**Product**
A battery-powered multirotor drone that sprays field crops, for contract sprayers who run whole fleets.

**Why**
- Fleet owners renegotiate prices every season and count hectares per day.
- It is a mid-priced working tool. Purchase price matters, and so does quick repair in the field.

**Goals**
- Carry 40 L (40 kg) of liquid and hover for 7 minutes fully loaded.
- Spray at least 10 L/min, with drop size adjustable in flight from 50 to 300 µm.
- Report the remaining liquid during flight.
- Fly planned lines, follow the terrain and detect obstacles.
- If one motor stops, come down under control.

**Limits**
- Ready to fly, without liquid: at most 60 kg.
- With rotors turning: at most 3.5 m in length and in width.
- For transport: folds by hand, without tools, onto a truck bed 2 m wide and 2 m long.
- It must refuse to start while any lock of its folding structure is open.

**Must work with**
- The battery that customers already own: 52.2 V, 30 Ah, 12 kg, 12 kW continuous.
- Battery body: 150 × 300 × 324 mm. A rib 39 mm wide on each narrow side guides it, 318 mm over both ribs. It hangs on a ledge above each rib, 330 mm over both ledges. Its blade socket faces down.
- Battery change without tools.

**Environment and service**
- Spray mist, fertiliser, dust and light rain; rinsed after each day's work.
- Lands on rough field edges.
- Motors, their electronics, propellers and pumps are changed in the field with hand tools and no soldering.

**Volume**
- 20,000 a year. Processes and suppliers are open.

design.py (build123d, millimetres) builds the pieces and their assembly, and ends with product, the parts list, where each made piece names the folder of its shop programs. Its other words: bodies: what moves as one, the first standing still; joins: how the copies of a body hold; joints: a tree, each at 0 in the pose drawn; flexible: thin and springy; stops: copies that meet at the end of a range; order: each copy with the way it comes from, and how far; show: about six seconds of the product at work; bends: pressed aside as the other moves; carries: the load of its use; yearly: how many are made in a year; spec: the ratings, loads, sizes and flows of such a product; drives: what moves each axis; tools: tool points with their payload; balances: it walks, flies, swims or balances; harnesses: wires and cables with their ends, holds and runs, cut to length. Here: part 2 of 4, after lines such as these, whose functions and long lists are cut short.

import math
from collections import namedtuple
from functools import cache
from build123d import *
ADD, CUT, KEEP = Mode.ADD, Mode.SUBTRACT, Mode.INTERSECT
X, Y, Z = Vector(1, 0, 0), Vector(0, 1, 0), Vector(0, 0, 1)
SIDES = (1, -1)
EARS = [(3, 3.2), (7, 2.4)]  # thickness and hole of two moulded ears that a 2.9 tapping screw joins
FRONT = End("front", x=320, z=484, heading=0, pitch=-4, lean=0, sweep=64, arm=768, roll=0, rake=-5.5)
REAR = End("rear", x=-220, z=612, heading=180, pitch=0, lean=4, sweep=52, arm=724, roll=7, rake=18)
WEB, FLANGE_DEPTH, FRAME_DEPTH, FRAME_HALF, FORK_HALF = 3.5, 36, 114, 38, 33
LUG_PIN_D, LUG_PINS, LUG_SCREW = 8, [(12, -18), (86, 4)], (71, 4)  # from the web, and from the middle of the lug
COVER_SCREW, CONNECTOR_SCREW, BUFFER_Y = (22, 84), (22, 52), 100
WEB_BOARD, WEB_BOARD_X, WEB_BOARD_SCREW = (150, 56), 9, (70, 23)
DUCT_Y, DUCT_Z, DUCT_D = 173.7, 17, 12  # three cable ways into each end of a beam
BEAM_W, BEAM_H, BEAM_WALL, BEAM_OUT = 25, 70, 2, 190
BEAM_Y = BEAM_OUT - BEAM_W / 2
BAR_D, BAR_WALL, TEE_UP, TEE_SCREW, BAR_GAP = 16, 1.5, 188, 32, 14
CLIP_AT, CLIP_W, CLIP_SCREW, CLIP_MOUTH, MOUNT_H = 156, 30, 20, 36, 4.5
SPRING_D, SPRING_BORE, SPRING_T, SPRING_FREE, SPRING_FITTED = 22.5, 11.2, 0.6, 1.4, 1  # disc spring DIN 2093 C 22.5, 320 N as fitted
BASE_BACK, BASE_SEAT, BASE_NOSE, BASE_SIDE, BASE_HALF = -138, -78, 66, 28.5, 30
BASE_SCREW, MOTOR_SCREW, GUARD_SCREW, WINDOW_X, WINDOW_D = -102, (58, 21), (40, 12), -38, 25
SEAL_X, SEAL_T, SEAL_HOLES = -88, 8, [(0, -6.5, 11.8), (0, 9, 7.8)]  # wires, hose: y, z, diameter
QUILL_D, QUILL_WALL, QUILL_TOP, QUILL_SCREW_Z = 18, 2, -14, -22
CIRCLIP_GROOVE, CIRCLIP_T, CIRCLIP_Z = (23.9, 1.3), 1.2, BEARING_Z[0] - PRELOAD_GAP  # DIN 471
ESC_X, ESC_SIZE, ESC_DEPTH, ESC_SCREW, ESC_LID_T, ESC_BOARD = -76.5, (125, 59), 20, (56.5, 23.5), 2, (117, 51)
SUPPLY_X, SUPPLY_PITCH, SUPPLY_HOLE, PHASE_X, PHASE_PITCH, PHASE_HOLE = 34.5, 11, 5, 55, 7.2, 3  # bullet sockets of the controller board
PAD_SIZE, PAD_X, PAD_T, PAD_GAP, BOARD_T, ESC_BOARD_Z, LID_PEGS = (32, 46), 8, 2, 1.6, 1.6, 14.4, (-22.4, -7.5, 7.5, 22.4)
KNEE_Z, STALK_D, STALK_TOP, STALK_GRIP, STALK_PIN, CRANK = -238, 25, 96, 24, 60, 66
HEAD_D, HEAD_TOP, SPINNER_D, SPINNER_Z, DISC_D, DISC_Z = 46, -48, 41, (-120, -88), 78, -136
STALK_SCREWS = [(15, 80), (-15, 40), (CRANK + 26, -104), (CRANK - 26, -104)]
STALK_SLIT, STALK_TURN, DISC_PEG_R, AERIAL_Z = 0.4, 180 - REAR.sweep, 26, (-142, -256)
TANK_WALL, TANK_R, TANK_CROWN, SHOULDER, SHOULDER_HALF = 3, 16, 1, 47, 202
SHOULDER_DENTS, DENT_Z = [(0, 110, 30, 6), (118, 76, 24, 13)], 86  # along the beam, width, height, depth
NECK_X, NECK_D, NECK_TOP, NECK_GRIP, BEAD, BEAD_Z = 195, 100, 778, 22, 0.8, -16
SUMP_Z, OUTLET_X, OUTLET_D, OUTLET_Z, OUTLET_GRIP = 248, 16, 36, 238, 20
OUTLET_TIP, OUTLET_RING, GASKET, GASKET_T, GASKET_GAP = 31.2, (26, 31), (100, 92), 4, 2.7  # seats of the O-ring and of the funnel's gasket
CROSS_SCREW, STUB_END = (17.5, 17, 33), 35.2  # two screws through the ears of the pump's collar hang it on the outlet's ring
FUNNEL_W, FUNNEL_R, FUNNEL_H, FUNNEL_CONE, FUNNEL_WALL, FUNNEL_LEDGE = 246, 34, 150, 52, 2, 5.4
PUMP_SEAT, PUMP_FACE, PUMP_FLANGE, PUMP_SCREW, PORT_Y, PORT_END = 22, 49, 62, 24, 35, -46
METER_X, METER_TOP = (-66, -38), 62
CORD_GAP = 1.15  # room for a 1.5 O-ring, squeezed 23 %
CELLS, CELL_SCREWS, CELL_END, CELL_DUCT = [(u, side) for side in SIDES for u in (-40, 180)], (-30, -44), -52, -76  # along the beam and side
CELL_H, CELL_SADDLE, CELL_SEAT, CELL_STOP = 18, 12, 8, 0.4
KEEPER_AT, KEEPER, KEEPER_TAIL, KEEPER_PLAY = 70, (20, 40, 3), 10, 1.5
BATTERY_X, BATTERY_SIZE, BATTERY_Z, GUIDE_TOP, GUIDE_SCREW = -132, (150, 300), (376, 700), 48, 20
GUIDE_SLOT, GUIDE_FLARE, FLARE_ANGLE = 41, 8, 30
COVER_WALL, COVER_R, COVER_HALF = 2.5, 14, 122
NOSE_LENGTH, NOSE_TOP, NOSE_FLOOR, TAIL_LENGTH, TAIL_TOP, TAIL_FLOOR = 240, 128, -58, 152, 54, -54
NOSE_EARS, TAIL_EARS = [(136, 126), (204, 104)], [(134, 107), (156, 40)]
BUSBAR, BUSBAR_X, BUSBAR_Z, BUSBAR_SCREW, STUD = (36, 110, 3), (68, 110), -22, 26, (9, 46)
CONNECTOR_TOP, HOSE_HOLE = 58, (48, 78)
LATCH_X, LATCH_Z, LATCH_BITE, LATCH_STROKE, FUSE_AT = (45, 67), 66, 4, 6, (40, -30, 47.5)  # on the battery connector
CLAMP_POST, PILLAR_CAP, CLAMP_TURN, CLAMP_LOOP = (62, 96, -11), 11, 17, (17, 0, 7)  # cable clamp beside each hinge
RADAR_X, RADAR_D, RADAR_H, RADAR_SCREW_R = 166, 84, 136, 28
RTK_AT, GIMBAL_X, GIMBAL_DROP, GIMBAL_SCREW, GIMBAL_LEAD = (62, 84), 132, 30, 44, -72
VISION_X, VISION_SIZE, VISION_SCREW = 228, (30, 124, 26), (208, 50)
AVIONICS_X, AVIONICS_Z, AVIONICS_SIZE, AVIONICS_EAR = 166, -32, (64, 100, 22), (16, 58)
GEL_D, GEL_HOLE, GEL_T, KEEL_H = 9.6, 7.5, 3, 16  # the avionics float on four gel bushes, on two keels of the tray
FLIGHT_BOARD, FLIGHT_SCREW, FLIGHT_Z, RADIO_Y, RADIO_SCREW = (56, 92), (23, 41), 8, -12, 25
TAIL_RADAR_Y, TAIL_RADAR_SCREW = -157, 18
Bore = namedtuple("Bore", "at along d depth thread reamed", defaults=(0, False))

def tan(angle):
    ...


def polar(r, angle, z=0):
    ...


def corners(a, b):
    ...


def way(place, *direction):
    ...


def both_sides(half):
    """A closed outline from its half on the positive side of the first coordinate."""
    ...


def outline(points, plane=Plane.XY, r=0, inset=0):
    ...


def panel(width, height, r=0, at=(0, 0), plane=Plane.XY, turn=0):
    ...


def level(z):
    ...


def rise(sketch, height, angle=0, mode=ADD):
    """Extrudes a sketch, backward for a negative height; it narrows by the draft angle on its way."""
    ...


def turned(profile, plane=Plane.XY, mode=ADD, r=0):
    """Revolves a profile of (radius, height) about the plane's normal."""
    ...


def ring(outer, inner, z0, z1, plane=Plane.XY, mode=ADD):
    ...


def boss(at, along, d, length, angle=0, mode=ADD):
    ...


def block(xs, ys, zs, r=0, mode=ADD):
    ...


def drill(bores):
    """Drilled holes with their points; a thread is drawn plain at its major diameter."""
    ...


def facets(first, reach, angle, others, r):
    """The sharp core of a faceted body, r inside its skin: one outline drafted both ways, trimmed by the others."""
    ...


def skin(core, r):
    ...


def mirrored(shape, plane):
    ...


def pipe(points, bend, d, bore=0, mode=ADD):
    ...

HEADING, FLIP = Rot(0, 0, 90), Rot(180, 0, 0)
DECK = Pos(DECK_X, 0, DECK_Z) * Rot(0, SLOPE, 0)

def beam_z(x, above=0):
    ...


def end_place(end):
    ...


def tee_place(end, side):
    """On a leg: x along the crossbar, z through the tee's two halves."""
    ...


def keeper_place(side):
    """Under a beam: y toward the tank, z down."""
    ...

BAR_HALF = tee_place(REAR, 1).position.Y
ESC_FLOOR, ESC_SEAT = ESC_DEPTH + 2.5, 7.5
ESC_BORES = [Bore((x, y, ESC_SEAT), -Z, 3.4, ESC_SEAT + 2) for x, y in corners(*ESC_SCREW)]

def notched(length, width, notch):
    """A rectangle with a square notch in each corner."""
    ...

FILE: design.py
def case_notches():
    """For the phase socket at one end and the lamp at the other."""
    with BuildPart() as part:
        for k in SIDES:
            rise(panel(12, 24, 0, (k * (ESC_SIZE[0] / 2 - 1), 0)), 14.4, 3)
    return part.part


def make_controller_case(machined=True):
    """A pedestal takes the bridge's heat; everywhere else the floor stands 4 mm off the board's solder side."""
    length, width = ESC_SIZE
    with BuildPart() as part:
        rise(panel(length, width, 5), ESC_FLOOR, 1.5)
        for i in range(-4, 5):
            rise(panel(length - (8 if abs(i) < 3 else 26), 2.2, 0, (0, 6.2 * i), level(ESC_FLOOR)), 5, 4)
        rise(outline(notched(length - 5, width - 5, 9), r=1.5), ESC_DEPTH, 2.3, CUT)
        rise(panel(PAD_SIZE[0] + 1, PAD_SIZE[1] + 1, 2.5, (PAD_X, 0), level(ESC_DEPTH)), ESC_BOARD_Z + BOARD_T + PAD_GAP - ESC_DEPTH, 5)
        for x, y in corners(ESC_SCREW[0] + 3.5, ESC_SCREW[1] + 3.5):
            rise(panel(14.6, 14.6, 3.5, (x, y), level(ESC_FLOOR)), ESC_SEAT - ESC_FLOOR, 3, CUT)
        for x, y in corners(*ESC_SCREW):
            boss((x, y, 0), Z, 3.2, ESC_SEAT - 2, 3, CUT)
        add(case_notches(), mode=CUT)
        if machined:
            drill(ESC_BORES)
    return part.part


def make_controller_lid():
    """Clear; its hood beyond the case is the arm's navigation lamp. Sealant beds its rim on the case, and on the board the well round the sockets."""
    length, width = ESC_SIZE
    hood = (-length / 2 - 6.4, 0)
    with BuildPart() as part:
        rise(panel(length + 14, width, 5, (-7, 0)), -ESC_LID_T, 2)
        rise(panel(12, 30, 4, hood), 20, 1.5)
        rise(panel(8.4, 26.4, 2.2, hood, level(-ESC_LID_T)), 20, 1.5, CUT)
        for y in LID_PEGS:
            boss((PAD_X, y, 0), Z, 3.4, ESC_BOARD_Z, 1)
        boss((WINDOW_X - ESC_X, 0, 0), Z, WINDOW_D + 2.8, ESC_BOARD_Z - 0.3, 1)
        boss((WINDOW_X - ESC_X, 0, -ESC_LID_T), Z, WINDOW_D, ESC_LID_T + ESC_BOARD_Z, 1, CUT)
        for x, y in corners(*ESC_SCREW):
            boss((x, y, 0), -Z, 3.4, ESC_LID_T, -2, CUT)
    return part.part


def make_thermal_pad():  # drawn free; the lid's pegs squeeze it by a fifth
    with BuildPart() as part:
        rise(panel(*PAD_SIZE, 2), PAD_T)
    return part.part


ESC_OUTLINE = notched(*ESC_BOARD, 9)


def make_controller_board():
    with BuildPart() as part:
        rise(outline(ESC_OUTLINE), BOARD_T)
        for x, pitch, count, d in ((SUPPLY_X, SUPPLY_PITCH, 2, SUPPLY_HOLE), (PHASE_X, PHASE_PITCH, 3, PHASE_HOLE)):
            with Locations((x, 0)), GridLocations(0, pitch, 1, count):
                Hole(d / 2)
    return part.part


PHASE_MOUTH = Vector(ESC_SIZE[0] / 2 + 1, 0, 9.4)


def make_phase_socket():
    """Fills the case's notch; the motor's three bullet plugs go in from outside."""
    with BuildPart() as part:
        rise(panel(11, 23.8, 0, (PHASE_MOUTH.X - 5.5, 0)), ESC_BOARD_Z, 3)
        block((PHASE_X, PHASE_MOUTH.X), (-10.8, 10.8), (0, ESC_BOARD_Z))
        for i in (-1, 0, 1):
            boss((PHASE_X, i * PHASE_PITCH, ESC_BOARD_Z), Z, PHASE_HOLE - 0.2, BOARD_T + 1)
            boss(PHASE_MOUTH + Y * (i * PHASE_PITCH), -X, 4, 9, mode=CUT)
    return part.part


def plain_board(size, screw):  # varnished, and with sealed plugs, since the covers only keep splashes off
    with BuildPart() as part:
        rise(panel(*size), BOARD_T)
        with Locations(*corners(*screw)):
            Hole(1.6)
    return part.part


def make_signal_board():
    return plain_board(WEB_BOARD, WEB_BOARD_SCREW)


def make_spray_board():
    return plain_board(WEB_BOARD, WEB_BOARD_SCREW)


def make_flight_board():
    return plain_board(FLIGHT_BOARD, FLIGHT_SCREW)


# ---------------------------------------------------------------- nozzles
def peg_bore(angle, z):
    """The base's set screw reaches into it, and so clocks and carries the tube."""
    return Bore(polar(QUILL_D / 2, angle, z), -polar(1, angle), 4.2, 5)


AERIAL_BORES = [peg_bore(90, QUILL_SCREW_Z)]
STALK_BORES = [Bore((0, QUILL_D / 2, STALK_PIN), -Y, 4.2, QUILL_D + 3), *(peg_bore(90 - side * STALK_TURN, QUILL_SCREW_Z - KNEE_Z) for side in SIDES)]


def make_nozzle_tube():
    with BuildPart() as part:
        ring(QUILL_D, QUILL_D - 2 * QUILL_WALL, STALK_GRIP, QUILL_TOP - KNEE_Z)
        drill(STALK_BORES)
    return part.part


def make_aerial_tube():
    with BuildPart() as part:
        ring(QUILL_D, QUILL_D - 2 * QUILL_WALL, AERIAL_Z[0], QUILL_TOP)
        drill(AERIAL_BORES)
    return part.part


def stalk_mouths():
    with BuildPart() as part:
        ring(QUILL_D, 0, STALK_TOP - 10, STALK_TOP + 4, Plane((0, 0, 0), -X, Z))
        ring(SPINNER_D - 8, 0, SPINNER_Z[0] - 8, SPINNER_Z[0] - 1, Plane((CRANK, 0, 0), -X, Z))
    return part.part


def stalk_half(ear, hole):
    """Half of the cranked stalk; the halves stand apart, so that their screws squeeze the tube and the atomizer's motor."""
    head, neck = Plane((CRANK, 0, 0), -Y, Z), Plane((0, 0, 0), -Y, Z)
    r, motor, (low, high) = HEAD_D / 2, SPINNER_D / 2, SPINNER_Z
    crank = [(0, 0, STALK_GRIP + 4), (0, 0, 0), (CRANK, 0, -CRANK)]
    with BuildPart() as part:
        pipe(crank, 40, STALK_D - 1)
        turned([(0, STALK_GRIP - 6), (STALK_D / 2, STALK_GRIP), (STALK_D / 2 - 0.6, STALK_TOP - 3), (0, STALK_TOP + 3)], neck)
        turned([(0, HEAD_TOP + 3), (r - 7, HEAD_TOP), (r, HEAD_TOP - 8), (r, low - 2), (0, low - 5)], head)
        for x, z in STALK_SCREWS:
            boss((x, 0, z), Y, 8, ear, 1)
        split(bisect_by=Plane.XZ.offset(-STALK_SLIT / 2), keep=Keep.BOTTOM)
        pipe([(0, 0, STALK_GRIP - 2), *crank[1:]], 40, STALK_D - 5.6, mode=CUT)
        turned([(0, STALK_GRIP - 3), (9.9, STALK_GRIP - 2.4), (QUILL_D / 2, STALK_GRIP + 1), (QUILL_D / 2, STALK_TOP + 4), (0, STALK_TOP + 4)], neck, CUT)
        turned([(0, HEAD_TOP + 0.5), (r - 8.2, HEAD_TOP - 2.4), (motor, HEAD_TOP - 9), (motor, high + 3), (motor - 2, high + 2), (motor - 2, high + 0.4), (motor, high),
                (motor, low), (motor - 4, low - 0.6), (motor - 4, low - 8), (0, low - 8)], head, CUT)
        boss((0, QUILL_D / 2 + 1, STALK_PIN), -Y, 4, 2.4, 2)
        for x, z in STALK_SCREWS:
            boss((x, 0, z), Y, hole, ear, 0.6, CUT)
    return part.part


def make_stalk_shell():
    return stalk_half(*EARS[0])


def make_stalk_mate():
    return mirrored(stalk_half(*EARS[1]), Plane.XZ)


def make_atomizer_disc():
    """Ribs lead the liquid outward to the rim, where it tears into drops."""
    with BuildPart() as part:
        turned([(1.7, 0), (DISC_D / 2, 0), (DISC_D / 2 - 1, 2), (5.2, 2), (5, 9), (1.7, 9)])
        for i in range(18):
            rise(panel(21, 1.2, 0, polar(26, 20 * i), level(2), 20 * i), 3, 1.5)
        for i in range(3):
            boss(polar(DISC_PEG_R, 120 * i, 2), Z, 2.4, 4.8, 1)
        with BuildSketch(level(2), mode=Mode.PRIVATE) as shaft:
            Circle(3)
            with Locations((3.5, 0)):
                Rectangle(2, 6, mode=CUT)
        rise(shaft.sketch, 7, -0.6, CUT)
    return part.part


def make_upper_disc():
    with BuildPart() as part:
        turned([(14, 0), (DISC_D / 2 - 2, 0), (DISC_D / 2 - 3, 1.8), (16.4, 1.8), (16, 5), (14.3, 5)])
        for i in range(3):
            boss(polar(DISC_PEG_R, 120 * i), Z, 2.4, 1.8, -2, CUT)
    return part.part


HOSE_BARB, SPINNER_LEAD = Vector(CRANK + 3, 0, SPINNER_Z[1] + 17), Vector(CRANK - 9, 0, SPINNER_Z[1])


def make_atomizer_motor():
    low, high = SPINNER_Z
    feed = [HOSE_BARB - X * CRANK, (10, 0, high + 10), (10, 0, DISC_Z + 7)]
    with BuildPart() as part:
        ring(SPINNER_D, 0, low, high)
        pipe(feed, 6, 7)
        pipe(feed, 6, 5, mode=CUT)
        ring(6.1, 0, low, low + 16, mode=CUT)
    return part.part


def make_atomizer_spindle():
    with BuildPart() as part:
        ring(6, 0, DISC_Z + 2, SPINNER_Z[0] + 16)
        block((2.5, 4), (-3, 3), (DISC_Z, DISC_Z + 9.5), mode=CUT)
        ring(3, 0, DISC_Z, DISC_Z + 11, mode=CUT)
    return part.part


def make_link_aerial():
    """No wider than its tube, so that the lower motor comes off over it."""
    top, tip = AERIAL_Z
    with BuildPart() as part:
        turned([(0, QUILL_TOP), (2.5, QUILL_TOP), (2.5, top + 20), (QUILL_D / 2 - QUILL_WALL, top + 20), (QUILL_D / 2 - QUILL_WALL, top), (QUILL_D / 2, top), (QUILL_D / 2, top - 12), (8, top - 20), (6, tip + 3), (4, tip), (0, tip)])
    return part.part


# ---------------------------------------------------------------- tank and pumps
@cache
def tank_cores():
    across = Plane(DECK * Plane.YZ.location)
    upper = [(-52, beam_z(-52, SHOULDER)), (-52, 700), (6, 752), (120, 752), (272, 716), (314, 650), (314, beam_z(314, SHOULDER))]
    lower = [(-26, 300), (-16, SUMP_Z), (96, SUMP_Z), (180, 290), (290, 430), (290, 620), (-26, 680)]
    plan = [(y, x) for x, y in both_sides([(130, -70), (204, -14), (204, 270), (130, 336)])]
    return (facets((upper, Plane.XZ), 200, TANK_CROWN, [(both_sides([(SHOULDER_HALF, 0), (SHOULDER_HALF, 128), (84, 232)]), across), (plan, Plane.XY)], TANK_R),
            facets((lower, Plane.XZ), 200, TANK_CROWN, [(both_sides([(84, 230), (144, 310), (158, 420), (158, 720)]), Plane.YZ)], TANK_R))


def bullet(r, length):
    with BuildPart() as part:
        with BuildSketch(Plane.XZ):
            with BuildLine():
                CenterArc((0, 0), r, -90, 90)
                Polyline((r, 0), (r, length), (0, length), (0, -r))
            make_face()
        revolve()
    return part.part


def recess(width, height, at, floor, inset):
    """A dent that opens toward -y and has its floor at this y."""
    with BuildPart() as part:
        rise(panel(width + 2 * inset, height + 2 * inset, 6 + inset, at, Plane.XZ.offset(-floor - inset)), 22 + inset, -1)
        fillet(part.faces().sort_by(Axis.Y)[-1].edges(), 2 + inset)
    return part.part


def tank_dents(inset):
    """A pocket for each keeper, and a sunk panel and a hand grip in each shoulder."""
    dents = [keeper_place(side) * recess(64, 24, (0, KEEPER[2] + KEEPER_PLAY - 12), KEEPER[1] - KEEPER_TAIL + 4, inset) for side in SIDES]
    for u, width, height, depth in SHOULDER_DENTS:
        dents += [DECK * Rot(0, 0, 90 + side * 90) * recess(width, height, (-side * u, DENT_Z), depth - SHOULDER_HALF, inset) for side in SIDES]
    return dents


def tank_body(inset=0, past=0):
    upper, lower = (skin(core, TANK_R - inset) for core in tank_cores())
    with BuildPart() as part:
        add([upper, lower])
        fillet(new_edges(upper, lower, combined=part.part), 4 + inset)
        for u, side in CELLS:  # flutes that seat on the load cells' saddles
            with Locations(DECK * Pos(u, side * (BEAM_Y - CELL_SADDLE / 2), BEAM_H / 2 + CELL_H - CELL_SADDLE) * Rot(-side * 90, 0, 0)):
                add(bullet(CELL_SADDLE + inset, 50), mode=CUT)
        plain, dents = part.part, tank_dents(inset)
        add(dents, mode=CUT)
        if not inset:
            fillet(new_edges(plain, *dents, combined=part.part), TANK_WALL)
        for x, d, low, high in ((NECK_X, NECK_D, 690, NECK_TOP + past), (OUTLET_X, OUTLET_D, OUTLET_Z - past, SUMP_Z + 20)):
            boss((x, 0, low), Z, d - 2 * inset, high - low)
            root = [e for e in part.edges() if all(abs(math.hypot((e @ t).X - x, (e @ t).Y) - d / 2 + inset) < 0.01 and low + 1 < (e @ t).Z < high - 1 for t in (0, 0.5, 1))]
            fillet(root, 2 + inset)
        r = NECK_D / 2 - inset
        turned([(0, 0), (r, 0.2 * inset), (r + BEAD, 0.7 * inset), (r + BEAD, 11), (r, 14), (0, 14)], Plane((NECK_X, 0, NECK_TOP + BEAD_Z)))
    return part.part


def make_tank():
    outside, room = tank_body(), tank_body(TANK_WALL, 1)
    with BuildPart() as part:
        add(outside)
        add(room, mode=CUT)
    return part.part


def make_tank_outlet():
    """Spin-welded into the tank's stub. Its ring shuts the O-ring's gland and carries the pumps, and two flats keep them from turning."""
    r, tip, spigot, (low, high) = OUTLET_D / 2 - 0.1, OUTLET_TIP / 2, OUTLET_D / 2 - TANK_WALL - 0.05, OUTLET_RING
    end, top = PUMP_SEAT - 6, STUB_END + 10
    with BuildPart() as part:
        turned([(13.4, end), (tip - 0.8, end), (tip - 0.04, end + 2), (tip + 0.04, low), (r, low), (r - 0.1, STUB_END), (spigot, STUB_END), (spigot - 0.1, top), (12.9, top)])
        for k in SIDES:
            rise(panel(OUTLET_D, 8, 0, (0, k * (CROSS_SCREW[1] + 2)), level(STUB_END)), high - STUB_END, 0.6, CUT)
    return part.part


def make_tank_keeper():
    """Reaches into a pocket of the tank with play, so that the weighing stays free; it swings aside once its thumb screw is slackened."""
    wide, long, thick = KEEPER
    with BuildPart() as part:
        rise(panel(wide, long, 6, (0, long / 2 - KEEPER_TAIL)), thick)
        Hole(2.25)
    return part.part


def make_funnel():
    r, w = NECK_D / 2, FUNNEL_WALL
    with BuildPart() as part:
        for inset, mode in ((0, ADD), (w, CUT)):
            rows = [(NECK_D + 8, r + 3, 4 + inset * 0.7), (FUNNEL_W - 30, FUNNEL_R, FUNNEL_CONE + inset * 0.5), (FUNNEL_W - 8, FUNNEL_R - 4, FUNNEL_H)]
            loft([panel(a - 2 * inset, a - 2 * inset, b - inset, plane=level(z)) for a, b, z in rows], ruled=True, mode=mode)
            if mode == ADD:
                rise(panel(FUNNEL_W, FUNNEL_W, FUNNEL_R, plane=level(FUNNEL_H)), -2.5, 1)
                turned([(0, 4), (r + 3.4, 4), (r + 3, -NECK_GRIP), (0, -NECK_GRIP)])
        turned([(0, 8), (r - 3, 8), (r - 4, GASKET_GAP), (r + 0.1, GASKET_GAP), (r + 0.2, -1), (r + BEAD - 0.08, -2), (r + BEAD + 0.12, -NECK_GRIP), (0, -NECK_GRIP)], mode=CUT)
        barb = [(r + 1.2, BEAD_Z + 0.3), (r + 0.1, BEAD_Z - 0.8), (r + 0.1, BEAD_Z - 1.4), (r + 1.2, BEAD_Z - 4.4)]
        for i in range(4):
            extrude(outline(barb, Plane.XZ.rotated((0, 0, 90 * i))), 10, both=True)
    return part.part


def make_funnel_gasket():
    """Closed-cell foam, drawn free; the funnel squeezes it by a third."""
    with BuildPart() as part:
        ring(*GASKET, 0, GASKET_T)
    return part.part


def make_funnel_lid():
    """Four beads snap under the funnel's rim; the hole in the middle vents the tank."""
    with BuildPart() as part:
        rise(panel(FUNNEL_W + 5, FUNNEL_W + 5, FUNNEL_R + 2.5, plane=level(-7)), 9, 2)
        fillet(part.edges().group_by(Axis.Z)[-1], 2)
        rise(panel(FUNNEL_W + 0.9, FUNNEL_W + 0.9, FUNNEL_R + 0.45, plane=level(-7)), 7, 2, CUT)
        for i in range(4):
            edge = FUNNEL_W / 2
            extrude(outline([(edge + 0.8, -2.2), (edge - 0.55, -2.8), (edge + 0.8, -6)], Plane.XZ.rotated((0, 0, 90 * i))), 12, both=True)
        boss((0, 0, 0), Z, 3, 2, -2, CUT)
    return part.part


def make_strainer():
    with BuildPart() as part:
        turned([(NECK_D / 2, 1), (NECK_D / 2, 0), (46, 0), (38, -80), (0, -80), (0, -79), (37, -79), (45, 1)])
        with Locations(level(-79)), GridLocations(14, 14, 4, 4):
            Box(9, 9, 4, mode=CUT)
    return part.part


def pump_room(k):
    with BuildPart() as part:
        turned([(0, 10), (10.9, 10), (11.2, PUMP_FACE - 21.4), (24.6, PUMP_FACE - 20.4), (25, PUMP_FACE), (0, PUMP_FACE)], Plane((0, 0, 0), -Z, k * Y))
        for x, z in corners(PUMP_SCREW, PUMP_SCREW):
            boss((x, k * PUMP_FACE, z), -k * Y, 3.4, 5.4, 0.6)
    return part.part


def inlet_room():
    r = OUTLET_D / 2
    with BuildPart() as part:
        turned([(0, -13), (r - 2.1, -13), (r - 1.75, PUMP_SEAT), (r, PUMP_SEAT), (r + 0.1, OUTLET_RING[1]), (r + 0.55, STUB_END), (r + 0.65, PUMP_SEAT + OUTLET_GRIP), (0, PUMP_SEAT + OUTLET_GRIP)])
    return part.part


def outlet_room():
    with BuildPart() as part:
        for k in SIDES:
            boss((PORT_END, k * PORT_Y, 0), X, 9.6, 24, 0.7)
        boss((METER_X[1], 0, 0), X, 2.9, 18, 0.6)
        boss((METER_X[1], 0, 0), -X, 6, METER_X[1] - PORT_END)
    return part.part


PUMP_BORES = [Bore((j * (CROSS_SCREW[0] + 0.5), k * CROSS_SCREW[1], CROSS_SCREW[2]), -j * X, 4.1, 7) for j, k in corners(1, 1)]


def make_pump_body(machined=True):
    """One inlet feeds two impeller chambers, back to back."""
    r, half, face, top = OUTLET_D / 2, PUMP_FLANGE / 2, PUMP_FACE, PUMP_SEAT + OUTLET_GRIP
    with BuildPart() as part:
        turned([(0, -16), (r + 1.4, -16), (r + 2.5, 0), (r + 2.1, top), (0, top)])
        for k in SIDES:
            axis = Plane((0, 0, 0), -Z, k * Y)
            turned([(0, 0), (14, 0), (14, face - 24.6), (27.6, face - 23.2), (28, face), (0, face)], axis)
            with BuildPart():
                rise(outline(both_sides([(half - 0.8, -half), (half, 0), (half - 0.8, half)]), Plane((0, k * face, 0), X, k * Y), 6), -8)
                extrude(outline([(k * (face + y), z) for y, z in ((-4.8, -32), (-5.2, 0), (-4.8, 32), (4, 32), (4, -32))], Plane.YZ), 40, both=True, mode=KEEP)
            boss((-22, k * PORT_Y, 0), -X, 14.6, -22 - PORT_END, 0.7)
        boss((-18, 0, 0), -X, 8, -18 - METER_X[1], 1)
        x, y, z = CROSS_SCREW
        for j, k in corners(1, 1):
            rise(panel(3.4 + 2 * z * tan(0.6), 13.6, 0, (j * (x - 1.7), k * (y - 1.2))), top, 0.6)
        rise(panel(2 * (x - 3.2), 46, plane=level(top)), z - 2.8 - top, 0.6, CUT)  # open between the ears
        if machined:
            drill(PUMP_BORES)
        for room in (inlet_room(), pump_room(1), pump_room(-1), outlet_room()):
            add(room, mode=CUT)
    return part.part


def make_pump_cup():
    """Shuts the chamber and parts the two magnets; z = 0 on the pump body."""
    with BuildPart() as part:
        rise(panel(PUMP_FLANGE, PUMP_FLANGE, 6), 3, 2)
        turned([(0, 3), (15.2, 3), (14.9, 23), (4.6, 23), (4.4, 30), (0, 30)])
        turned([(0, 0), (13.3, 0), (13, 21), (2.48, 21), (2.48, 28), (0, 28)], mode=CUT)
        turned([(25.7, 0), (27.8, 0), (27.75, CORD_GAP), (25.75, CORD_GAP)], mode=CUT)
        for x, y in corners(PUMP_SCREW, PUMP_SCREW):
            boss((x, y, 0), Z, 3.2, 3, -1, CUT)
    return part.part


MAGNET_FLAT = 5


def make_impeller():
    with BuildPart() as part:
        turned([(2.6, -4), (23, -4), (22.95, -2), (7, -2), (6.9, 3), (5.48, 3), (5.3, 20.8), (2.82, 20.8)])
        rise(panel(4, 8, 0, (MAGNET_FLAT + 1.9, 0), level(3)), 18, -0.6, CUT)
        for i in range(6):
            rise(panel(14, 1.8, 0, polar(15, 60 * i), level(-4), 60 * i + 25), -14, 1)
    return part.part


SPINDLE = [(0, -6.2), (4.2, -6.2), (4.5, -5.9), (4.5, -4.2), (2.5, -4.2), (2.5, 27.6), (2.1, 28), (0, 28)]


def make_pump_spindle():  # its end is knurled where it is pressed into the cup
    with BuildPart() as part:
        turned(SPINDLE)
    return part.part


def make_impeller_magnet():
    with BuildPart() as part:
        ring(25, 11, 3, 19)
        block((MAGNET_FLAT, 8), (-3, 3), (3, 19))
    return part.part


PUMP_MOTOR_END = 88


def make_pump_motor():
    with BuildPart() as part:
        rise(panel(PUMP_FLANGE, PUMP_FLANGE, 6, plane=level(3)), 3)
        turned([(0, 6), (25, 6), (25, 38), (27, 40), (27, PUMP_MOTOR_END - 4), (23, PUMP_MOTOR_END), (0, PUMP_MOTOR_END)])
        turned([(0, 3), (22, 3), (22, 36), (3.05, 36), (3.05, 60), (0, 60)], mode=CUT)
        drill([Bore((x, y, 3), Z, 3.2, 3) for x, y in corners(PUMP_SCREW, PUMP_SCREW)])
    return part.part


def make_pump_rotor():
    with BuildPart() as part:
        turned([(15.7, 4), (21, 4), (21, 35), (3, 35), (3, 60), (0, 60), (0, 32), (15.7, 32)])
    return part.part


METER_PORT_X = -54


def make_flow_meter():
    back, front = METER_X
    with BuildPart() as part:
        block(METER_X, (-49, 49), (-14, METER_TOP), 6)
        block((back, front - 3), (-9, 9), (-14, 9), mode=CUT)
        boss((front, 0, 0), -X, 3.8, 3, mode=CUT)
        for k in SIDES:
            boss((METER_PORT_X, k * PORT_Y, METER_TOP), Z, 14, 10)
            boss((METER_PORT_X, k * PORT_Y, METER_TOP + 10), -Z, 8, 16, mode=CUT)  # push-in coupling for 8 mm hose, ISO 14743; it shuts when the hose is drawn
            boss((front, k * PORT_Y, 0), -X, 14.4, front - PORT_END + CORD_GAP, mode=CUT)
            boss((PORT_END, k * PORT_Y, 0), -X, 9.6, 13, mode=CUT)
            boss((METER_PORT_X, k * PORT_Y, 0), Z, 6.5, METER_TOP, mode=CUT)
    return part.part


def make_load_cell():
    with BuildPart() as part:
        boss((0, -CELL_SADDLE / 2, CELL_H - CELL_SADDLE), Y, 2 * CELL_SADDLE, CELL_SADDLE)
        block((-7, 7), (-8, 8), (10, CELL_H + 1), mode=KEEP)
        pad = SHOULDER + (BEAM_Y - 10) * tan(TANK_CROWN) - BEAM_H / 2
        block((-20, 20), (-10, 10), (pad - 3, pad), 3)
        block((CELL_END, 8), (-8, 8), (0, 10), 2)
        block((-22, -4), (-8, 8), (0, 1.5), mode=CUT)
        block((-4, 8), (-8, 8), (0, CELL_STOP), mode=CUT)  # overload stop
        boss((-13, -8, 5.7), Y, 6, 16, mode=CUT)
        drill([Bore((x, 0, z), Z, d, 10) for x in CELL_SCREWS for d, z in ((4.5, 0), (8, CELL_SEAT))])
    return part.part


# ---------------------------------------------------------------- battery, covers, electronics
def make_battery_guide():
    """y up, z toward the battery; a flared mouth finds the pack's rib, and the pack hangs on the top ledge."""
    slot, throat = GUIDE_SLOT / 2, GUIDE_TOP - GUIDE_FLARE / tan(FLARE_ANGLE)
    with BuildPart() as part:
        rise(panel(100, 130, 6, (0, GUIDE_TOP - 65)), 14, 1)
        rise(outline(both_sides([(slot, -95), (slot, throat), (slot + 2 * GUIDE_FLARE, 2 * GUIDE_TOP - throat)]), level(14)), -11, 1.5, CUT)
        for k in SIDES:
            top = [(23, GUIDE_TOP - 42.7), (47, GUIDE_TOP - 42.7), (47, GUIDE_TOP - 3.3), (29.5, GUIDE_TOP - 3.3), (23, throat - 0.7)]
            rise(outline([(k * x, y) for x, y in top], level(14), 3.5), -11, 1.5, CUT)
            for i in (1, 2):
                rise(panel(24, 39.4, 3.5, (k * 35, GUIDE_TOP - 23 - 42 * i), level(14)), -11, 1.5, CUT)
            boss((0, k * GUIDE_SCREW, 0), Z, 4.5, 3, -2, CUT)
    return part.part

def make_battery():
    (thick, wide), (low, high) = BATTERY_SIZE, BATTERY_Z
    ledge, inner, rib = beam_z(BATTERY_X) + GUIDE_TOP, BEAM_OUT - BEAM_W, GUIDE_SLOT / 2 - 1
    head, plug = REAR.z + CONNECTOR_TOP, REAR.x - CONNECTOR_SCREW[0] - BATTERY_X
    with BuildPart() as part:
        block((-thick / 2, thick / 2), (-wide / 2, wide / 2), (low, high), 14)
        chamfer(part.edges().group_by(Axis.Z)[-1] + part.edges().group_by(Axis.Z)[0], 5)
        block((-thick / 2 - 3, thick / 2 + 3), (-wide / 2, wide / 2), (low + 5, low + 16), 14)  # bumper round the foot
        for k in SIDES:
            block((k * (thick / 2 - 0.8), k * thick), (-wide, wide), (high - 71, high - 70), mode=CUT)  # seam of the head cover
            for i in range(-4, 5):
                block((k * (thick / 2 - 4), k * thick), (28 * i - 8, 28 * i + 8), (low + 24, high - 90), mode=CUT)
            with BuildPart():  # guide rib, tapered both ways at its foot
                extrude(outline(both_sides([(rib - 6, low + 20), (rib, low + 36), (rib, ledge + 5)]), Plane.XZ), inner, both=True)
                extrude(outline([(k * y, z) for y, z in ((wide / 2, low + 20), (inner - 6, low + 36), (inner - 6, ledge + 5), (wide / 2, ledge + 5))], Plane.YZ), rib, both=True, mode=KEEP)
            extrude(outline([(k * inner, ledge), (k * inner, ledge + 14), (k * (inner - 20), ledge + 30), (k * (inner - 20), ledge - 20 * tan(1))], Plane.YZ), 44, both=True)
        block((plug - 22, -thick / 2 + 10), (-44, 44), (head, high - 2), 6)
        block((plug - 9, plug + 9), (-41, 41), (head, head + 20), mode=CUT)
        block((plug - 22, plug - 20 + LATCH_BITE), (-11, 11), (REAR.z + LATCH_Z - 0.6, REAR.z + LATCH_Z + 8), mode=CUT)  # for the latch
        extrude(outline(both_sides([(84, high - 1), (66, high + 34)]), Plane.YZ), 13, both=True)
        extrude(outline(both_sides([(64, high), (55, high + 22)]), Plane.YZ), 13, both=True, mode=CUT)
        boss((-42, 0, high), Z, 18, 2, 20)
    return part.part


CONNECTOR_LEAD, STRAP_T = (40, -30, FRAME_HALF + 3), 3


def make_battery_connector():  # its housing and both poles are drawn as one solid
    """Ten blades and two guide pins, a sleeved strap to each busbar, a fused tap for the spray board, and the pack's latch."""
    (x, y), (near, far) = CONNECTOR_SCREW, LATCH_X
    with BuildPart() as part:
        block((8, 40), (-45, 45), (FRAME_HALF, CONNECTOR_TOP), 4)
        block((0, 40), (-45, 45), (FRAME_HALF + 2, CONNECTOR_TOP), 4)
        block((36, far), (-13, 13), (FRAME_HALF + 9, CONNECTOR_TOP), 3)
        block(LATCH_X, (-13, 13), (CONNECTOR_TOP, LATCH_Z + 10), 3)
        block((near, near + 12 + LATCH_STROKE), (-8.2, 8.2), (LATCH_Z - 0.1, LATCH_Z + 7.1), mode=CUT)
        block((near + 6, near + 12 + LATCH_STROKE), (-4.2, 4.2), (LATCH_Z, LATCH_Z + 10), mode=CUT)
        with Locations(Plane(FUSE_AT, Z, X)):
            add(make_fuse(blade=0.62), mode=CUT)  # the holder's clips grip the blades
        block((x - 8, x + 8), (-y - 7, y + 7), (FRAME_HALF, FRAME_HALF + 4), 4)
        for i in range(10):
            block((x - 7, x + 7), (6 * i - 27.8, 6 * i - 26.2), (CONNECTOR_TOP, CONNECTOR_TOP + 14))
        for k, bar in zip(SIDES, BUSBAR_X):
            boss((x, k * 36, CONNECTOR_TOP), Z, 7, 19, 4)
            top, lane = FRAME_HALF + 5, (k * 2, k * 20)
            block((38, bar - 12), lane, (top - STRAP_T, top))
            block((bar - 12 - STRAP_T, bar - 12), lane, (BUSBAR_Z, top))
            block((bar - 12 - STRAP_T, bar + 11), (-k * 11, k * 20), (BUSBAR_Z, BUSBAR_Z + STRAP_T))
            drill([Bore((bar, 0, BUSBAR_Z), Z, 8.5, STRAP_T), Bore((x, k * y, FRAME_HALF), Z, 4.5, 4)])
    return part.part


def make_battery_latch():
    """A sprung bolt: the pack pushes it aside on its way down, and a thumb draws it back."""
    near, z = LATCH_X[0], LATCH_Z
    tip = near - 1 - LATCH_BITE
    with BuildPart() as part:
        extrude(outline([(tip, z), (near + 12, z), (near + 12, z + 7), (near, z + 7), (tip, z + 0.6)], Plane.XZ), 8, both=True)
        block((near + 6, near + 12), (-4, 4), (z, z + 11))
        extrude(outline([(near + 5, z + 10.2), (near + 20, z + 10.2), (near + 20, z + 24), (near + 16, z + 24), (near + 13, z + 13), (near + 5, z + 13)], Plane.XZ), 11, both=True)
    return part.part


BUSBAR_HOLES = [(8, (0, 0)), *((5, at) for at in corners(*STUD)), *((4, (0, k * BUSBAR_SCREW)) for k in SIDES)]


def make_busbar():  # epoxy-coated but for the tinned lands round its studs
    with BuildPart() as part:
        rise(panel(*BUSBAR[:2], 4), -BUSBAR[2])
        for d, at in BUSBAR_HOLES:
            with Locations(at):
                Hole(d / 2)
    return part.part


BOOT, BOOT_TUNNEL = (38, 22, 13.5), (12.6, 8.5)


def boot_tunnels():
    with BuildPart() as part:
        for k in SIDES:
            rise(panel(40, BOOT_TUNNEL[0], BOOT_TUNNEL[0] / 2, (k * STUD[0], 20 - BOOT_TUNNEL[0] / 2), turn=90), BOOT_TUNNEL[1], 2)
    return part.part


def make_terminal_boot():
    """Packed with grease and pushed on the ends of two studs, it covers their nuts and lugs."""
    with BuildPart() as part:
        rise(panel(*BOOT[:2], 3, (0, 2.5)), BOOT[2], 3)
        add(boot_tunnels(), mode=CUT)
        for k in SIDES:
            boss((k * STUD[0], 0, BOOT_TUNNEL[1]), Z, 4.7, 3.6, 1, CUT)
    return part.part


@cache
def cover_core(end):
    h = COVER_HALF
    if end is FRONT:
        n, top, low = NOSE_LENGTH, NOSE_TOP, NOSE_FLOOR
        plan, flank = [(h, 0), (h, 156), (82, n)], [(-20, low), (176, low), (n + 14, -16), (n + 14, 22), (220, top), (-20, top)]
        front = [(92, low - 10), (h + 10, -28), (h + 10, 52), (54, top + 10)]
    else:
        n, top, low = TAIL_LENGTH, TAIL_TOP, TAIL_FLOOR
        plan, flank = [(h, 0), (h, 112), (84, n)], [(-20, low), (126, low), (n + 14, -14), (n + 14, 18), (116, top), (-20, top)]
        front = [(94, low - 10), (h + 10, -26), (h + 10, 32), (100, top + 10)]
    core = facets(([(x, y) for y, x in both_sides(plan)], Plane.XY), top, 3, [(flank, Plane.XZ), (both_sides(front), Plane.YZ)], COVER_R)
    return core


def cover_body(end, inset=0):
    return skin(cover_core(end), COVER_R - inset)


def cover_windows(end, k):
    """What a cover leaves open for the frame, the arms' cables, the stereo camera and the battery connector."""
    with BuildPart() as part:
        rise(panel(2 * FLANGE_DEPTH + 5, 270), k * (FRAME_HALF + 1.8), 2)
        for j in SIDES:
            rise(panel(176, 24, 0, (0, j * (COVER_HALF - 2))), k * 30, 3)
        if end is FRONT:
            rise(panel(40, VISION_SIZE[1] + 1.6, 0, (NOSE_LENGTH, 0)), k * (VISION_SIZE[2] / 2 + 0.3), 2)
        elif k > 0:
            rise(panel(85, 95, 6), TAIL_TOP + 1, 2)
            rise(panel(2 * LATCH_X[1] + 5, 31, 5), TAIL_TOP + 1, 2)
        for j in SIDES:
            boss((COVER_SCREW[0], j * COVER_SCREW[1], k * FRAME_HALF), k * Z, 16, 20, mode=CUT)
    return part.part


def cover_ears(end):
    return [(x, k * y) for x, y in (NOSE_EARS if end is FRONT else TAIL_EARS) for k in SIDES]


def cover_half(end, k, posts=(), holes=()):
    """Hood (k = 1) or tray (k = -1), open round the frame and at the arms' cables. posts: x, y, top; holes: x, y, diameter."""
    outside, room = cover_body(end), cover_body(end, COVER_WALL)
    floor = {(FRONT, 1): NOSE_TOP, (FRONT, -1): NOSE_FLOOR, (REAR, 1): TAIL_TOP, (REAR, -1): TAIL_FLOOR}[end, k]
    wells, deep = [(COVER_SCREW[0], j * COVER_SCREW[1]) for j in SIDES], abs(floor) - FRAME_HALF
    pillars = [Vector(CLAMP_POST[0], j * CLAMP_POST[1], CLAMP_POST[2]) for j in SIDES if k < 0]
    with BuildPart() as part:
        add(outside)
        with BuildPart(mode=CUT):
            add(room)
            for x, y, top in posts:
                boss((x, y, top), -Z, 8.5 if x < 200 else 7, top - floor, -0.6, CUT)
            for j in SIDES * (end is FRONT and k < 0):
                start, stop = FLANGE_DEPTH + 6, AVIONICS_X + AVIONICS_EAR[0]
                rise(panel(stop - start, 1.4, 0, ((start + stop) / 2, j * AVIONICS_EAR[1]), level(floor + KEEL_H)), -KEEL_H, -0.6, CUT)
            for p in pillars:
                boss(p, -Z, 10, p.Z - floor, -1.5, CUT)
            for x, y in wells:
                boss((x, y, k * FRAME_HALF), k * Z, 14, deep, -1, CUT)
                rise(panel(x - 5, 1.4, 0, (x / 2 - 2.5, y), level(k * (FRAME_HALF + 3))), k * deep, -0.55, CUT)
        split(bisect_by=Plane.XY, keep=Keep.TOP if k > 0 else Keep.BOTTOM)
        add(cover_windows(end, k), mode=CUT)
        for x, y in cover_ears(end):
            boss((x, y, 0), k * Z, 10.5 if k > 0 else 10, 3 if k > 0 else 11, 2)
            boss((x, y, 0), k * Z, 3.8 if k > 0 else 2.8, 11, -0.6, CUT)
        for x, y, top in posts:
            boss((x, y, top), -Z, 2.8, min(top - floor - COVER_WALL, 27 if x > 200 else 32), 0.55, CUT)
        for x, y in wells:
            boss((x, y, k * (FRAME_HALF + 3)), k * Z, 9.2, deep, -1, CUT)
            boss((x, y, k * FRAME_HALF), k * Z, 4.5, 4, -2, CUT)
        for p in pillars:
            boss(p, -Z, 2.9, PILLAR_CAP, 0.55, CUT)
            boss(p - Z * PILLAR_CAP, -Z, 6, p.Z - floor, -1.5, CUT)
        for x, y, d in holes:
            boss((x, y, floor), -k * Z, d, COVER_WALL + 0.5, -2, CUT)
    return part.part


BUSBAR_POSTS = [(x, k * BUSBAR_SCREW, BUSBAR_Z - BUSBAR[2]) for x in BUSBAR_X for k in SIDES]
RADAR_SCREWS = [polar(RADAR_SCREW_R, 60 + 120 * i) for i in range(3)]


def make_nose_hood():
    return cover_half(FRONT, 1, holes=[(RADAR_X, 0, 24), *[(RADAR_X + p.X, p.Y, 4.5) for p in RADAR_SCREWS]])


def make_nose_tray():
    posts = [(AVIONICS_X + x, y, AVIONICS_Z - GEL_T) for x, y in corners(*AVIONICS_EAR)] + [(VISION_SCREW[0], k * VISION_SCREW[1], -VISION_SIZE[2] / 2) for k in SIDES]
    return cover_half(FRONT, -1, BUSBAR_POSTS + posts, [(GIMBAL_X, GIMBAL_LEAD, 14), *[(GIMBAL_X, k * GIMBAL_SCREW, 4.5) for k in SIDES]])


def make_tail_hood():
    return cover_half(REAR, 1, holes=[(RTK_AT[0], k * RTK_AT[1], 12.4) for k in SIDES])


def make_tail_tray():
    return cover_half(REAR, -1, BUSBAR_POSTS, [(HOSE_HOLE[0], k * HOSE_HOLE[1], 30) for k in SIDES])


AVIONICS_BORES = [Bore((x, y, FLIGHT_Z), -Z, 3, 11, 9.2) for x, y in corners(*FLIGHT_SCREW)] + [Bore((x, y, 3), -Z, GEL_HOLE, 5) for x, y in corners(*AVIONICS_EAR)]


def make_avionics_case(machined=True):
    wide, long, high = AVIONICS_SIZE
    with BuildPart() as part:
        rise(panel(wide + 1, long + 1, 4), high - 0.3, 1.2)
        rise(panel(2 * AVIONICS_EAR[0] + 14, 2 * AVIONICS_EAR[1] + 14, 6), 3, 3)
        rise(panel(wide - 4, long - 4, 2.5, plane=level(high)), 2.5 - high, 2.2, CUT)
        for x, y in corners(FLIGHT_SCREW[0] + 2, FLIGHT_SCREW[1] + 2):
            rise(panel(11.5, 11.5, 3, (x, y), level(2)), FLIGHT_Z - 2, 3)
        if machined:
            drill(AVIONICS_BORES)
    return part.part


PLUG_Y, PLUG_WINDOWS = 30.5, [(-16, 9.4, 12), (0, 13.8, 11), (16, 13.5, 12.8)]  # x, width, length
RADIO_PADS = (0.4, -1.2)  # from the middle of its window, so that the eight-pole socket's body stands centred in it and clear of the lid's post
AVIONICS_LID_BORES = [Bore((k * RADIO_SCREW, RADIO_Y, 6), -Z, 3, 9.5, 7.5) for k in SIDES] + [Bore((x, y, 2), -Z, 3.2, 16) for x, y in corners(*FLIGHT_SCREW)]


def make_avionics_lid(machined=True):  # its four posts clamp the board into the case, and sealant closes its rim and the windows round the sockets
    with BuildPart() as part:
        rise(panel(*AVIONICS_SIZE[:2], 3.5), 2, 2)
        for i in range(-2, 3):
            rise(panel(2.2, 64, 0, (8 * i, RADIO_Y), level(2)), 4, 4)
        for k in SIDES:
            boss((k * RADIO_SCREW, RADIO_Y, 2), Z, 8, 4, 4)
        for x, y in corners(*FLIGHT_SCREW):
            boss((x, y, 0), -Z, 6.9, AVIONICS_SIZE[2] - FLIGHT_Z - BOARD_T, 1.5)
        for x, wide, long in PLUG_WINDOWS:
            rise(panel(wide, long, 0.8, (x, PLUG_Y)), 2, -6, CUT)
        if machined:
            drill(AVIONICS_LID_BORES)
    return part.part


def make_radio():
    with BuildPart() as part:
        block((-20, 20), (-32, 32), (0, 22), 3)
        block((-RADIO_SCREW - 5, RADIO_SCREW + 5), (-4, 4), (0, 2), 2)
        drill([Bore((k * RADIO_SCREW, 0, 0), Z, 3.4, 2) for k in SIDES])
    return part.part


def make_radar():
    r = RADAR_D / 2
    with BuildPart() as part:
        turned([(0, 0), (r + 6, 0), (r + 6, 2), (r + 1, 12), (r + 1, 20), (r, 21), (r - 1, RADAR_H), (0, RADAR_H)])
        fillet(part.edges().group_by(Axis.Z)[-1], 7)
        for p in RADAR_SCREWS:
            boss(p, Z, 4, 10, mode=CUT)
    return part.part


def make_tail_radar():
    with BuildPart() as part:
        block((-30, 30), (-22, 50), (0, 48), 10)
        chamfer(part.edges().group_by(Axis.Z)[-1], 7)
        block((-26, 26), (-11, 11), (-6, 1))
        ring(BAR_D + 0.04, 0, -27, 27, Plane((0, 0, -BAR_D / 2), -Z, X), CUT)  # saddle on the crossbar
        for k in SIDES:
            boss((k * TAIL_RADAR_SCREW, 0, -2), Z, 4, 14, mode=CUT)
    return part.part


def make_stereo_camera():
    deep, wide, high = VISION_SIZE
    with BuildPart() as part:
        extrude(panel(wide, high, 3, plane=Plane.YZ), deep / 2, both=True)
        for k in SIDES:
            x, y = VISION_SCREW[0] - VISION_X, k * VISION_SCREW[1]
            block((x - 5, 0), (y - 6, y + 6), (-high / 2, 3 - high / 2), 2)
            boss((x, y, -high / 2), Z, 4, 3, mode=CUT)
            turned([(0, 0), (11, 0), (10, 4), (8, 4), (7, 1.5), (0, 3)], Plane((deep / 2, k * 46, 0), z_dir=X))
    return part.part


def make_gimbal():
    """Camera mount with a spotlight on each side."""
    with BuildPart() as part:
        block((-20, 20), (-82, 82), (-6, 0), 8)
        for k in SIDES:
            block((-14, 14), (k * 22, k * 56), (-GIMBAL_DROP - 10, -6), 4)
            turned([(0, -20), (14, -20), (19, 6), (19, 22), (16, 22), (15, 19), (0, 20)], Plane((0, k * 52, -GIMBAL_DROP), z_dir=X))
            boss((0, k * GIMBAL_SCREW, 0), -Z, 4, 10, mode=CUT)
        boss((0, -28, -GIMBAL_DROP), Y, 8.1, 56, mode=CUT)
    return part.part


def make_camera():
    with BuildPart() as part:
        turned([(0, -28), (4, -28), (4, -21.8), (15, -21.8), (18, -18), (18, 18), (15, 21.8), (4, 21.8), (4, 28), (0, 28)], Plane.XZ)
        turned([(0, 0), (11, 0), (11, 21), (8, 21), (7, 19.5), (0, 20.5)], Plane.YZ)
    return part.part


def make_rtk_aerial():
    with BuildPart() as part:
        turned([(0, -11), (6, -11), (6, 0), (19, 0), (18, 12), (15, 18), (14, 50), (11, 54), (0, 54)])
    return part.part


# ---------------------------------------------------------------- standard parts
def make_ring(outer, inner, height):
    with BuildPart() as part:
        ring(outer, inner, 0, height)
    return part.part


def make_disc_spring():
    """Drawn free, about the middle of its fitted height."""
    low = (SPRING_FITTED - SPRING_FREE) / 2
    with BuildPart() as part:
        turned([(SPRING_D / 2, low), (SPRING_D / 2, low + SPRING_T), (SPRING_BORE / 2, low + SPRING_FREE), (SPRING_BORE / 2, low + SPRING_FREE - SPRING_T)])
    return part.part


def make_spring_pin():
    r = LUG_PIN_D / 2 + 0.02
    with BuildPart() as part:
        turned([(r - 1.5, 0), (r, 0), (r, -8.5), (r - 0.4, -10), (r - 1.5, -10)])
        block((0, r), (-0.3, 0.3), (-10, 0), mode=CUT)
    return part.part


def make_tie_mount():
    with BuildPart() as part:
        block((-9.5, 9.5), (-6, 6), (0, 1.2), 2)
        block((-5, 5), (-3.5, 3.5), (0, MOUNT_H))
        block((-2.6, 2.6), (-6, 6), (1.2, 3.2), mode=CUT)
    return part.part


def make_cable_clamp():
    """A rubber-lined P-clip."""
    loop = Plane(CLAMP_LOOP, Z, Y)
    with BuildPart() as part:
        ring(2 * CLAMP_LOOP[2] + 0.4, 0, -5, 5, loop)
        block((-5, CLAMP_LOOP[0]), (-4.5, 4.5), (0, 2), 2)
        ring(SEAL_HOLES[0][2], 0, -5, 5, loop, CUT)
        Hole(2)
    return part.part


def make_grommet(bore):
    r = DUCT_D / 2
    with BuildPart() as part:
        turned([(bore / 2, 1.5), (r + 1.2, 1.5), (r + 1.2, 0), (r + 0.15, 0), (r + 0.15, -6), (r - 0.5, -7), (bore / 2, -7)])
    return part.part


def make_buffer():
    with BuildPart() as part:
        turned([(0, -12), (3, -12), (3, 0), (12.5, 0), (12.5, 28), (10.5, 30), (0, 30)])
    return part.part


def make_circlip():
    with BuildPart() as part:
        ring(29, CIRCLIP_GROOVE[0], 0, CIRCLIP_T)
        block((12, 16), (-4.5, 4.5), (0, CIRCLIP_T), 1.5)
        block((0, 20), (-0.7, 0.7), (0, CIRCLIP_T), mode=CUT)
        drill([Bore((14, k * 2.6, 0), Z, 2, CIRCLIP_T) for k in SIDES])
    return part.part


def make_set_screw(d, length):
    with BuildPart() as part:
        turned([(0, -length), (0.3 * d, -length), (d / 2, 0.2 * d - length), (d / 2, 0), (0, 0)])
        with BuildSketch():
            RegularPolygon(d / 4, 6, major_radius=False)
        extrude(amount=-0.6 * d, mode=CUT)
    return part.part


def make_o_ring(bore, cord):
    with BuildPart() as part:
        Torus((bore + cord) / 2, cord / 2)
    return part.part


def make_screw(d, length, button=True):
    """ISO 7380 button head, or ISO 4762 cap head."""
    head, high, key = ({3: 5.7, 4: 7.6, 5: 9.5, 6: 10.5, 8: 14}[d], 0.55 * d, {3: 2, 4: 2.5, 5: 3, 6: 4, 8: 5}[d]) if button else (1.5 * d + 1, d, {3: 2.5, 5: 4, 8: 6}[d])
    crown = [(head / 2, 0.15 * high), (0.45 * head, 0.4 * high), (0.62 * key, high)] if button else [(head / 2, 0.9 * high), (0.45 * head, high)]
    with BuildPart() as part:
        turned([(0, -length), (0.4 * d, -length), (d / 2, 0.1 * d - length), (d / 2, 0), (head / 2, 0), *crown, (0, high)])
        with BuildSketch(level(high)):
            RegularPolygon(key / 2, 6, major_radius=False)
        extrude(amount=-0.55 * high, mode=CUT)
    return part.part


def make_thumb_screw(d, length):
    """DIN 464; its knurl isn't drawn."""
    with BuildPart() as part:
        turned([(0, -length), (d / 2, -length), (d / 2, 0), (d, 0), (d, 1.5 * d), (2 * d, 1.5 * d), (2 * d, 2.375 * d), (0, 2.375 * d)])
    return part.part


def make_tapping_screw(d, length):
    with BuildPart() as part:
        turned([(0, -length), (0.1 * d, -length), (d / 2, 0.8 * d - length), (d / 2, 0), (0.95 * d, 0), (0.95 * d, 0.48 * d), (0.63 * d, 0.83 * d), (0, 0.83 * d)])
        for turn in (0, 90):
            rise(panel(d, 0.2 * d, plane=level(0.83 * d), turn=turn), -0.45 * d, mode=CUT)
    return part.part


def make_nut(d, flats, body, high):
    with BuildPart() as part:
        with BuildSketch():
            RegularPolygon(flats / 2, 6, major_radius=False)
        extrude(amount=body)
        if high > body:
            boss((0, 0, body), Z, 0.94 * flats, high - body, 18)
        ring(d, 0, 0, high, mode=CUT)
    return part.part


def make_clinch_stud(d, head, length):
    """Pressed in from below until the ribs under its head bite into the busbar; the nut pulls against the head."""
    with BuildPart() as part:
        turned([(0, -0.22 * d), (head / 2, -0.22 * d), (head / 2, 0), (d / 2 + 0.04, 0), (d / 2 + 0.04, 2), (d / 2, 2.4), (d / 2, length - 0.5), (d / 2 - 0.5, length), (0, length)])
    return part.part


def make_terminal_nut(d, flats, body, washer):
    """All metal, with a captive conical washer that keeps the contact pressed as the copper settles."""
    with BuildPart() as part:
        turned([(d / 2, 0), (washer / 2, 0), (washer / 2, 1), (flats / 2, 1.4), (d / 2, 1.4)])
        with Locations((0, 0, 1.4)):
            add(make_nut(d, flats, body, body))
    return part.part


def make_stud_cap():
    with BuildPart() as part:
        turned([(9.3, 0), (10.8, 0), (10.4, 10), (6, 15), (0, 15), (0, 13), (3.85, 13), (3.85, 8.6), (9.1, 8.6)])
    return part.part


def make_fuse(blade=0.7):
    with BuildPart() as part:
        block((-2.5, 2.5), (-9.5, 9.5), (-7, 5.5), 1)
        for k in SIDES:
            block((-blade / 2, blade / 2), (k * 2, k * 7.2), (-13.5, -7))
    return part.part


def make_gel_bush():
    """Its steel sleeve takes the screw's load, so that the case floats on the gel alone; sleeve and gel are drawn as one."""
    r, waist, ear = GEL_D / 2, GEL_HOLE / 2, GEL_T + 3
    with BuildPart() as part:
        turned([(1.9, 0), (waist, 0), (r, GEL_T - 1), (r, GEL_T), (waist, GEL_T), (waist, ear), (r, ear), (r, ear + GEL_T), (1.9, ear + GEL_T)])
    return part.part


# ---------------------------------------------------------------- assembly
# Every screw that goes into metal without a lock nut has a patch of medium threadlocker.
PLACES, BODIES, JOINS, JOINTS, STOPS, DRIVES, BENDS, GROUPS = {}, {"frame": []}, [], [], [], [], [], []
ARMS = {"front left": (FRONT, 1), "front right": (FRONT, -1), "rear right": (REAR, 1), "rear left": (REAR, -1)}
PROP_HEADING = {"front left": (94, 98), "front right": (101, 61), "rear right": (110, 71), "rear left": (59, 129)}  # upper, lower
PARKED = {"front": 120, "rear": 60}  # folded blades trail the arm at this angle
STUD_AT, GROMMET_AT = {}, {}
LUG_T = 1  # a cable lug under its nut
REAR_FRAME, FRONT_FRAME = end_place(REAR), end_place(FRONT)
ON_WEB = Plane((WEB_BOARD_X, 0, 0), Y, X).location
AVIONICS = FRONT_FRAME * Pos(AVIONICS_X, 0, AVIONICS_Z)
RADIO = AVIONICS * Pos(0, RADIO_Y, AVIONICS_SIZE[2] + 6)
ESC = Plane((ESC_X, BASE_SIDE + ESC_LID_T, 0), X, Y).location
ESC_BOARD_PLACE = ESC * Pos(0, 0, ESC_BOARD_Z + BOARD_T) * FLIP
BEAMS = {1: "Left beam-1", -1: "Right beam-1"}
TIE_MOUNTS = [(DECK * Pos(u, y, -BEAM_H / 2) * FLIP, BEAMS[math.copysign(1, y)]) for u, y in ((-170, BEAM_Y - 4), (-170, 4 - BEAM_Y), (-148, -4 - BEAM_Y))]
TAIL_RADAR = tee_place(REAR, 1) * Pos(BAR_HALF - TAIL_RADAR_Y, 0, -BAR_D / 2) * Rot(0, 180, 0)


class Stage:
    """A run of assembly steps; a named one is built aside and then fitted as a group."""

    def __init__(self, name=None, body="frame"):
        self.name, self.body, self.steps = name, body, []

    def copy(self, piece, place, body=None):
        PLACES.setdefault(piece, []).append(HEADING * place)
        name = f"{piece}-{len(PLACES[piece])}"
        BODIES.setdefault(body or self.body, []).append(name)
        return name

    def step(self, copies, origin, travel):
        self.steps.append({"put": copies, "from": [round(v, 6) for v in way(HEADING, origin)], "travel": travel})

    def put(self, piece, place, origin=Z, travel=60, body=None, **joins):
        """One copy, which comes from a direction in its own axes."""
        name = self.copy(piece, place, body)
        self.step([name], way(place, origin), travel)
        JOINS.extend([name, other, how] for how, other in joins.items())
        return name

    def several(self, piece, places, travel=40, body=None):
        names = [self.copy(piece, place, body) for place in places]
        self.step(names, way(places[0], Z), travel)
        return names

    def to_beam(self, side, places):
        """Sets a rivet nut in the beam at each place."""
        JOINS.extend([nut, BEAMS[side], "crimp"] for nut in self.several("Rivet nut M4", places, 20))  # each is upset to a bulge behind the wall, which isn't drawn

    def unit(self, fixed, moving, place, body, origin=Z, shift=Location()):
        names = [self.copy(fixed, place), self.copy(moving, place * shift, body)]
        self.step(names, way(place, origin), 90)
        return names

    def fit(self, group, origin, travel):
        GROUPS.append({"group": group.name, "steps": group.steps})
        self.step(["@" + group.name], origin, travel)


def hinge(name, on, place, axis=Z, moves=None, **more):
    JOINTS.append({"name": name, "type": "hinge", "on": on, "moves": moves or name, "at": tuple((HEADING * place).position), "axis": tuple(way(HEADING * place, axis)), **more})
    return JOINTS[-1]


def stop(joint, at, *between):
    STOPS.append({"joint": joint, "at": at, "between": between})


def slide(name, on, place, axis, stroke, unit):
    """The sprung bolt of a bought latch, which is drawn back by hand."""
    hinge(name, on, place, axis, type="slide", range=[0, stroke], holds_by=unit)
    for end in (0, stroke):
        stop(name, end, *unit)
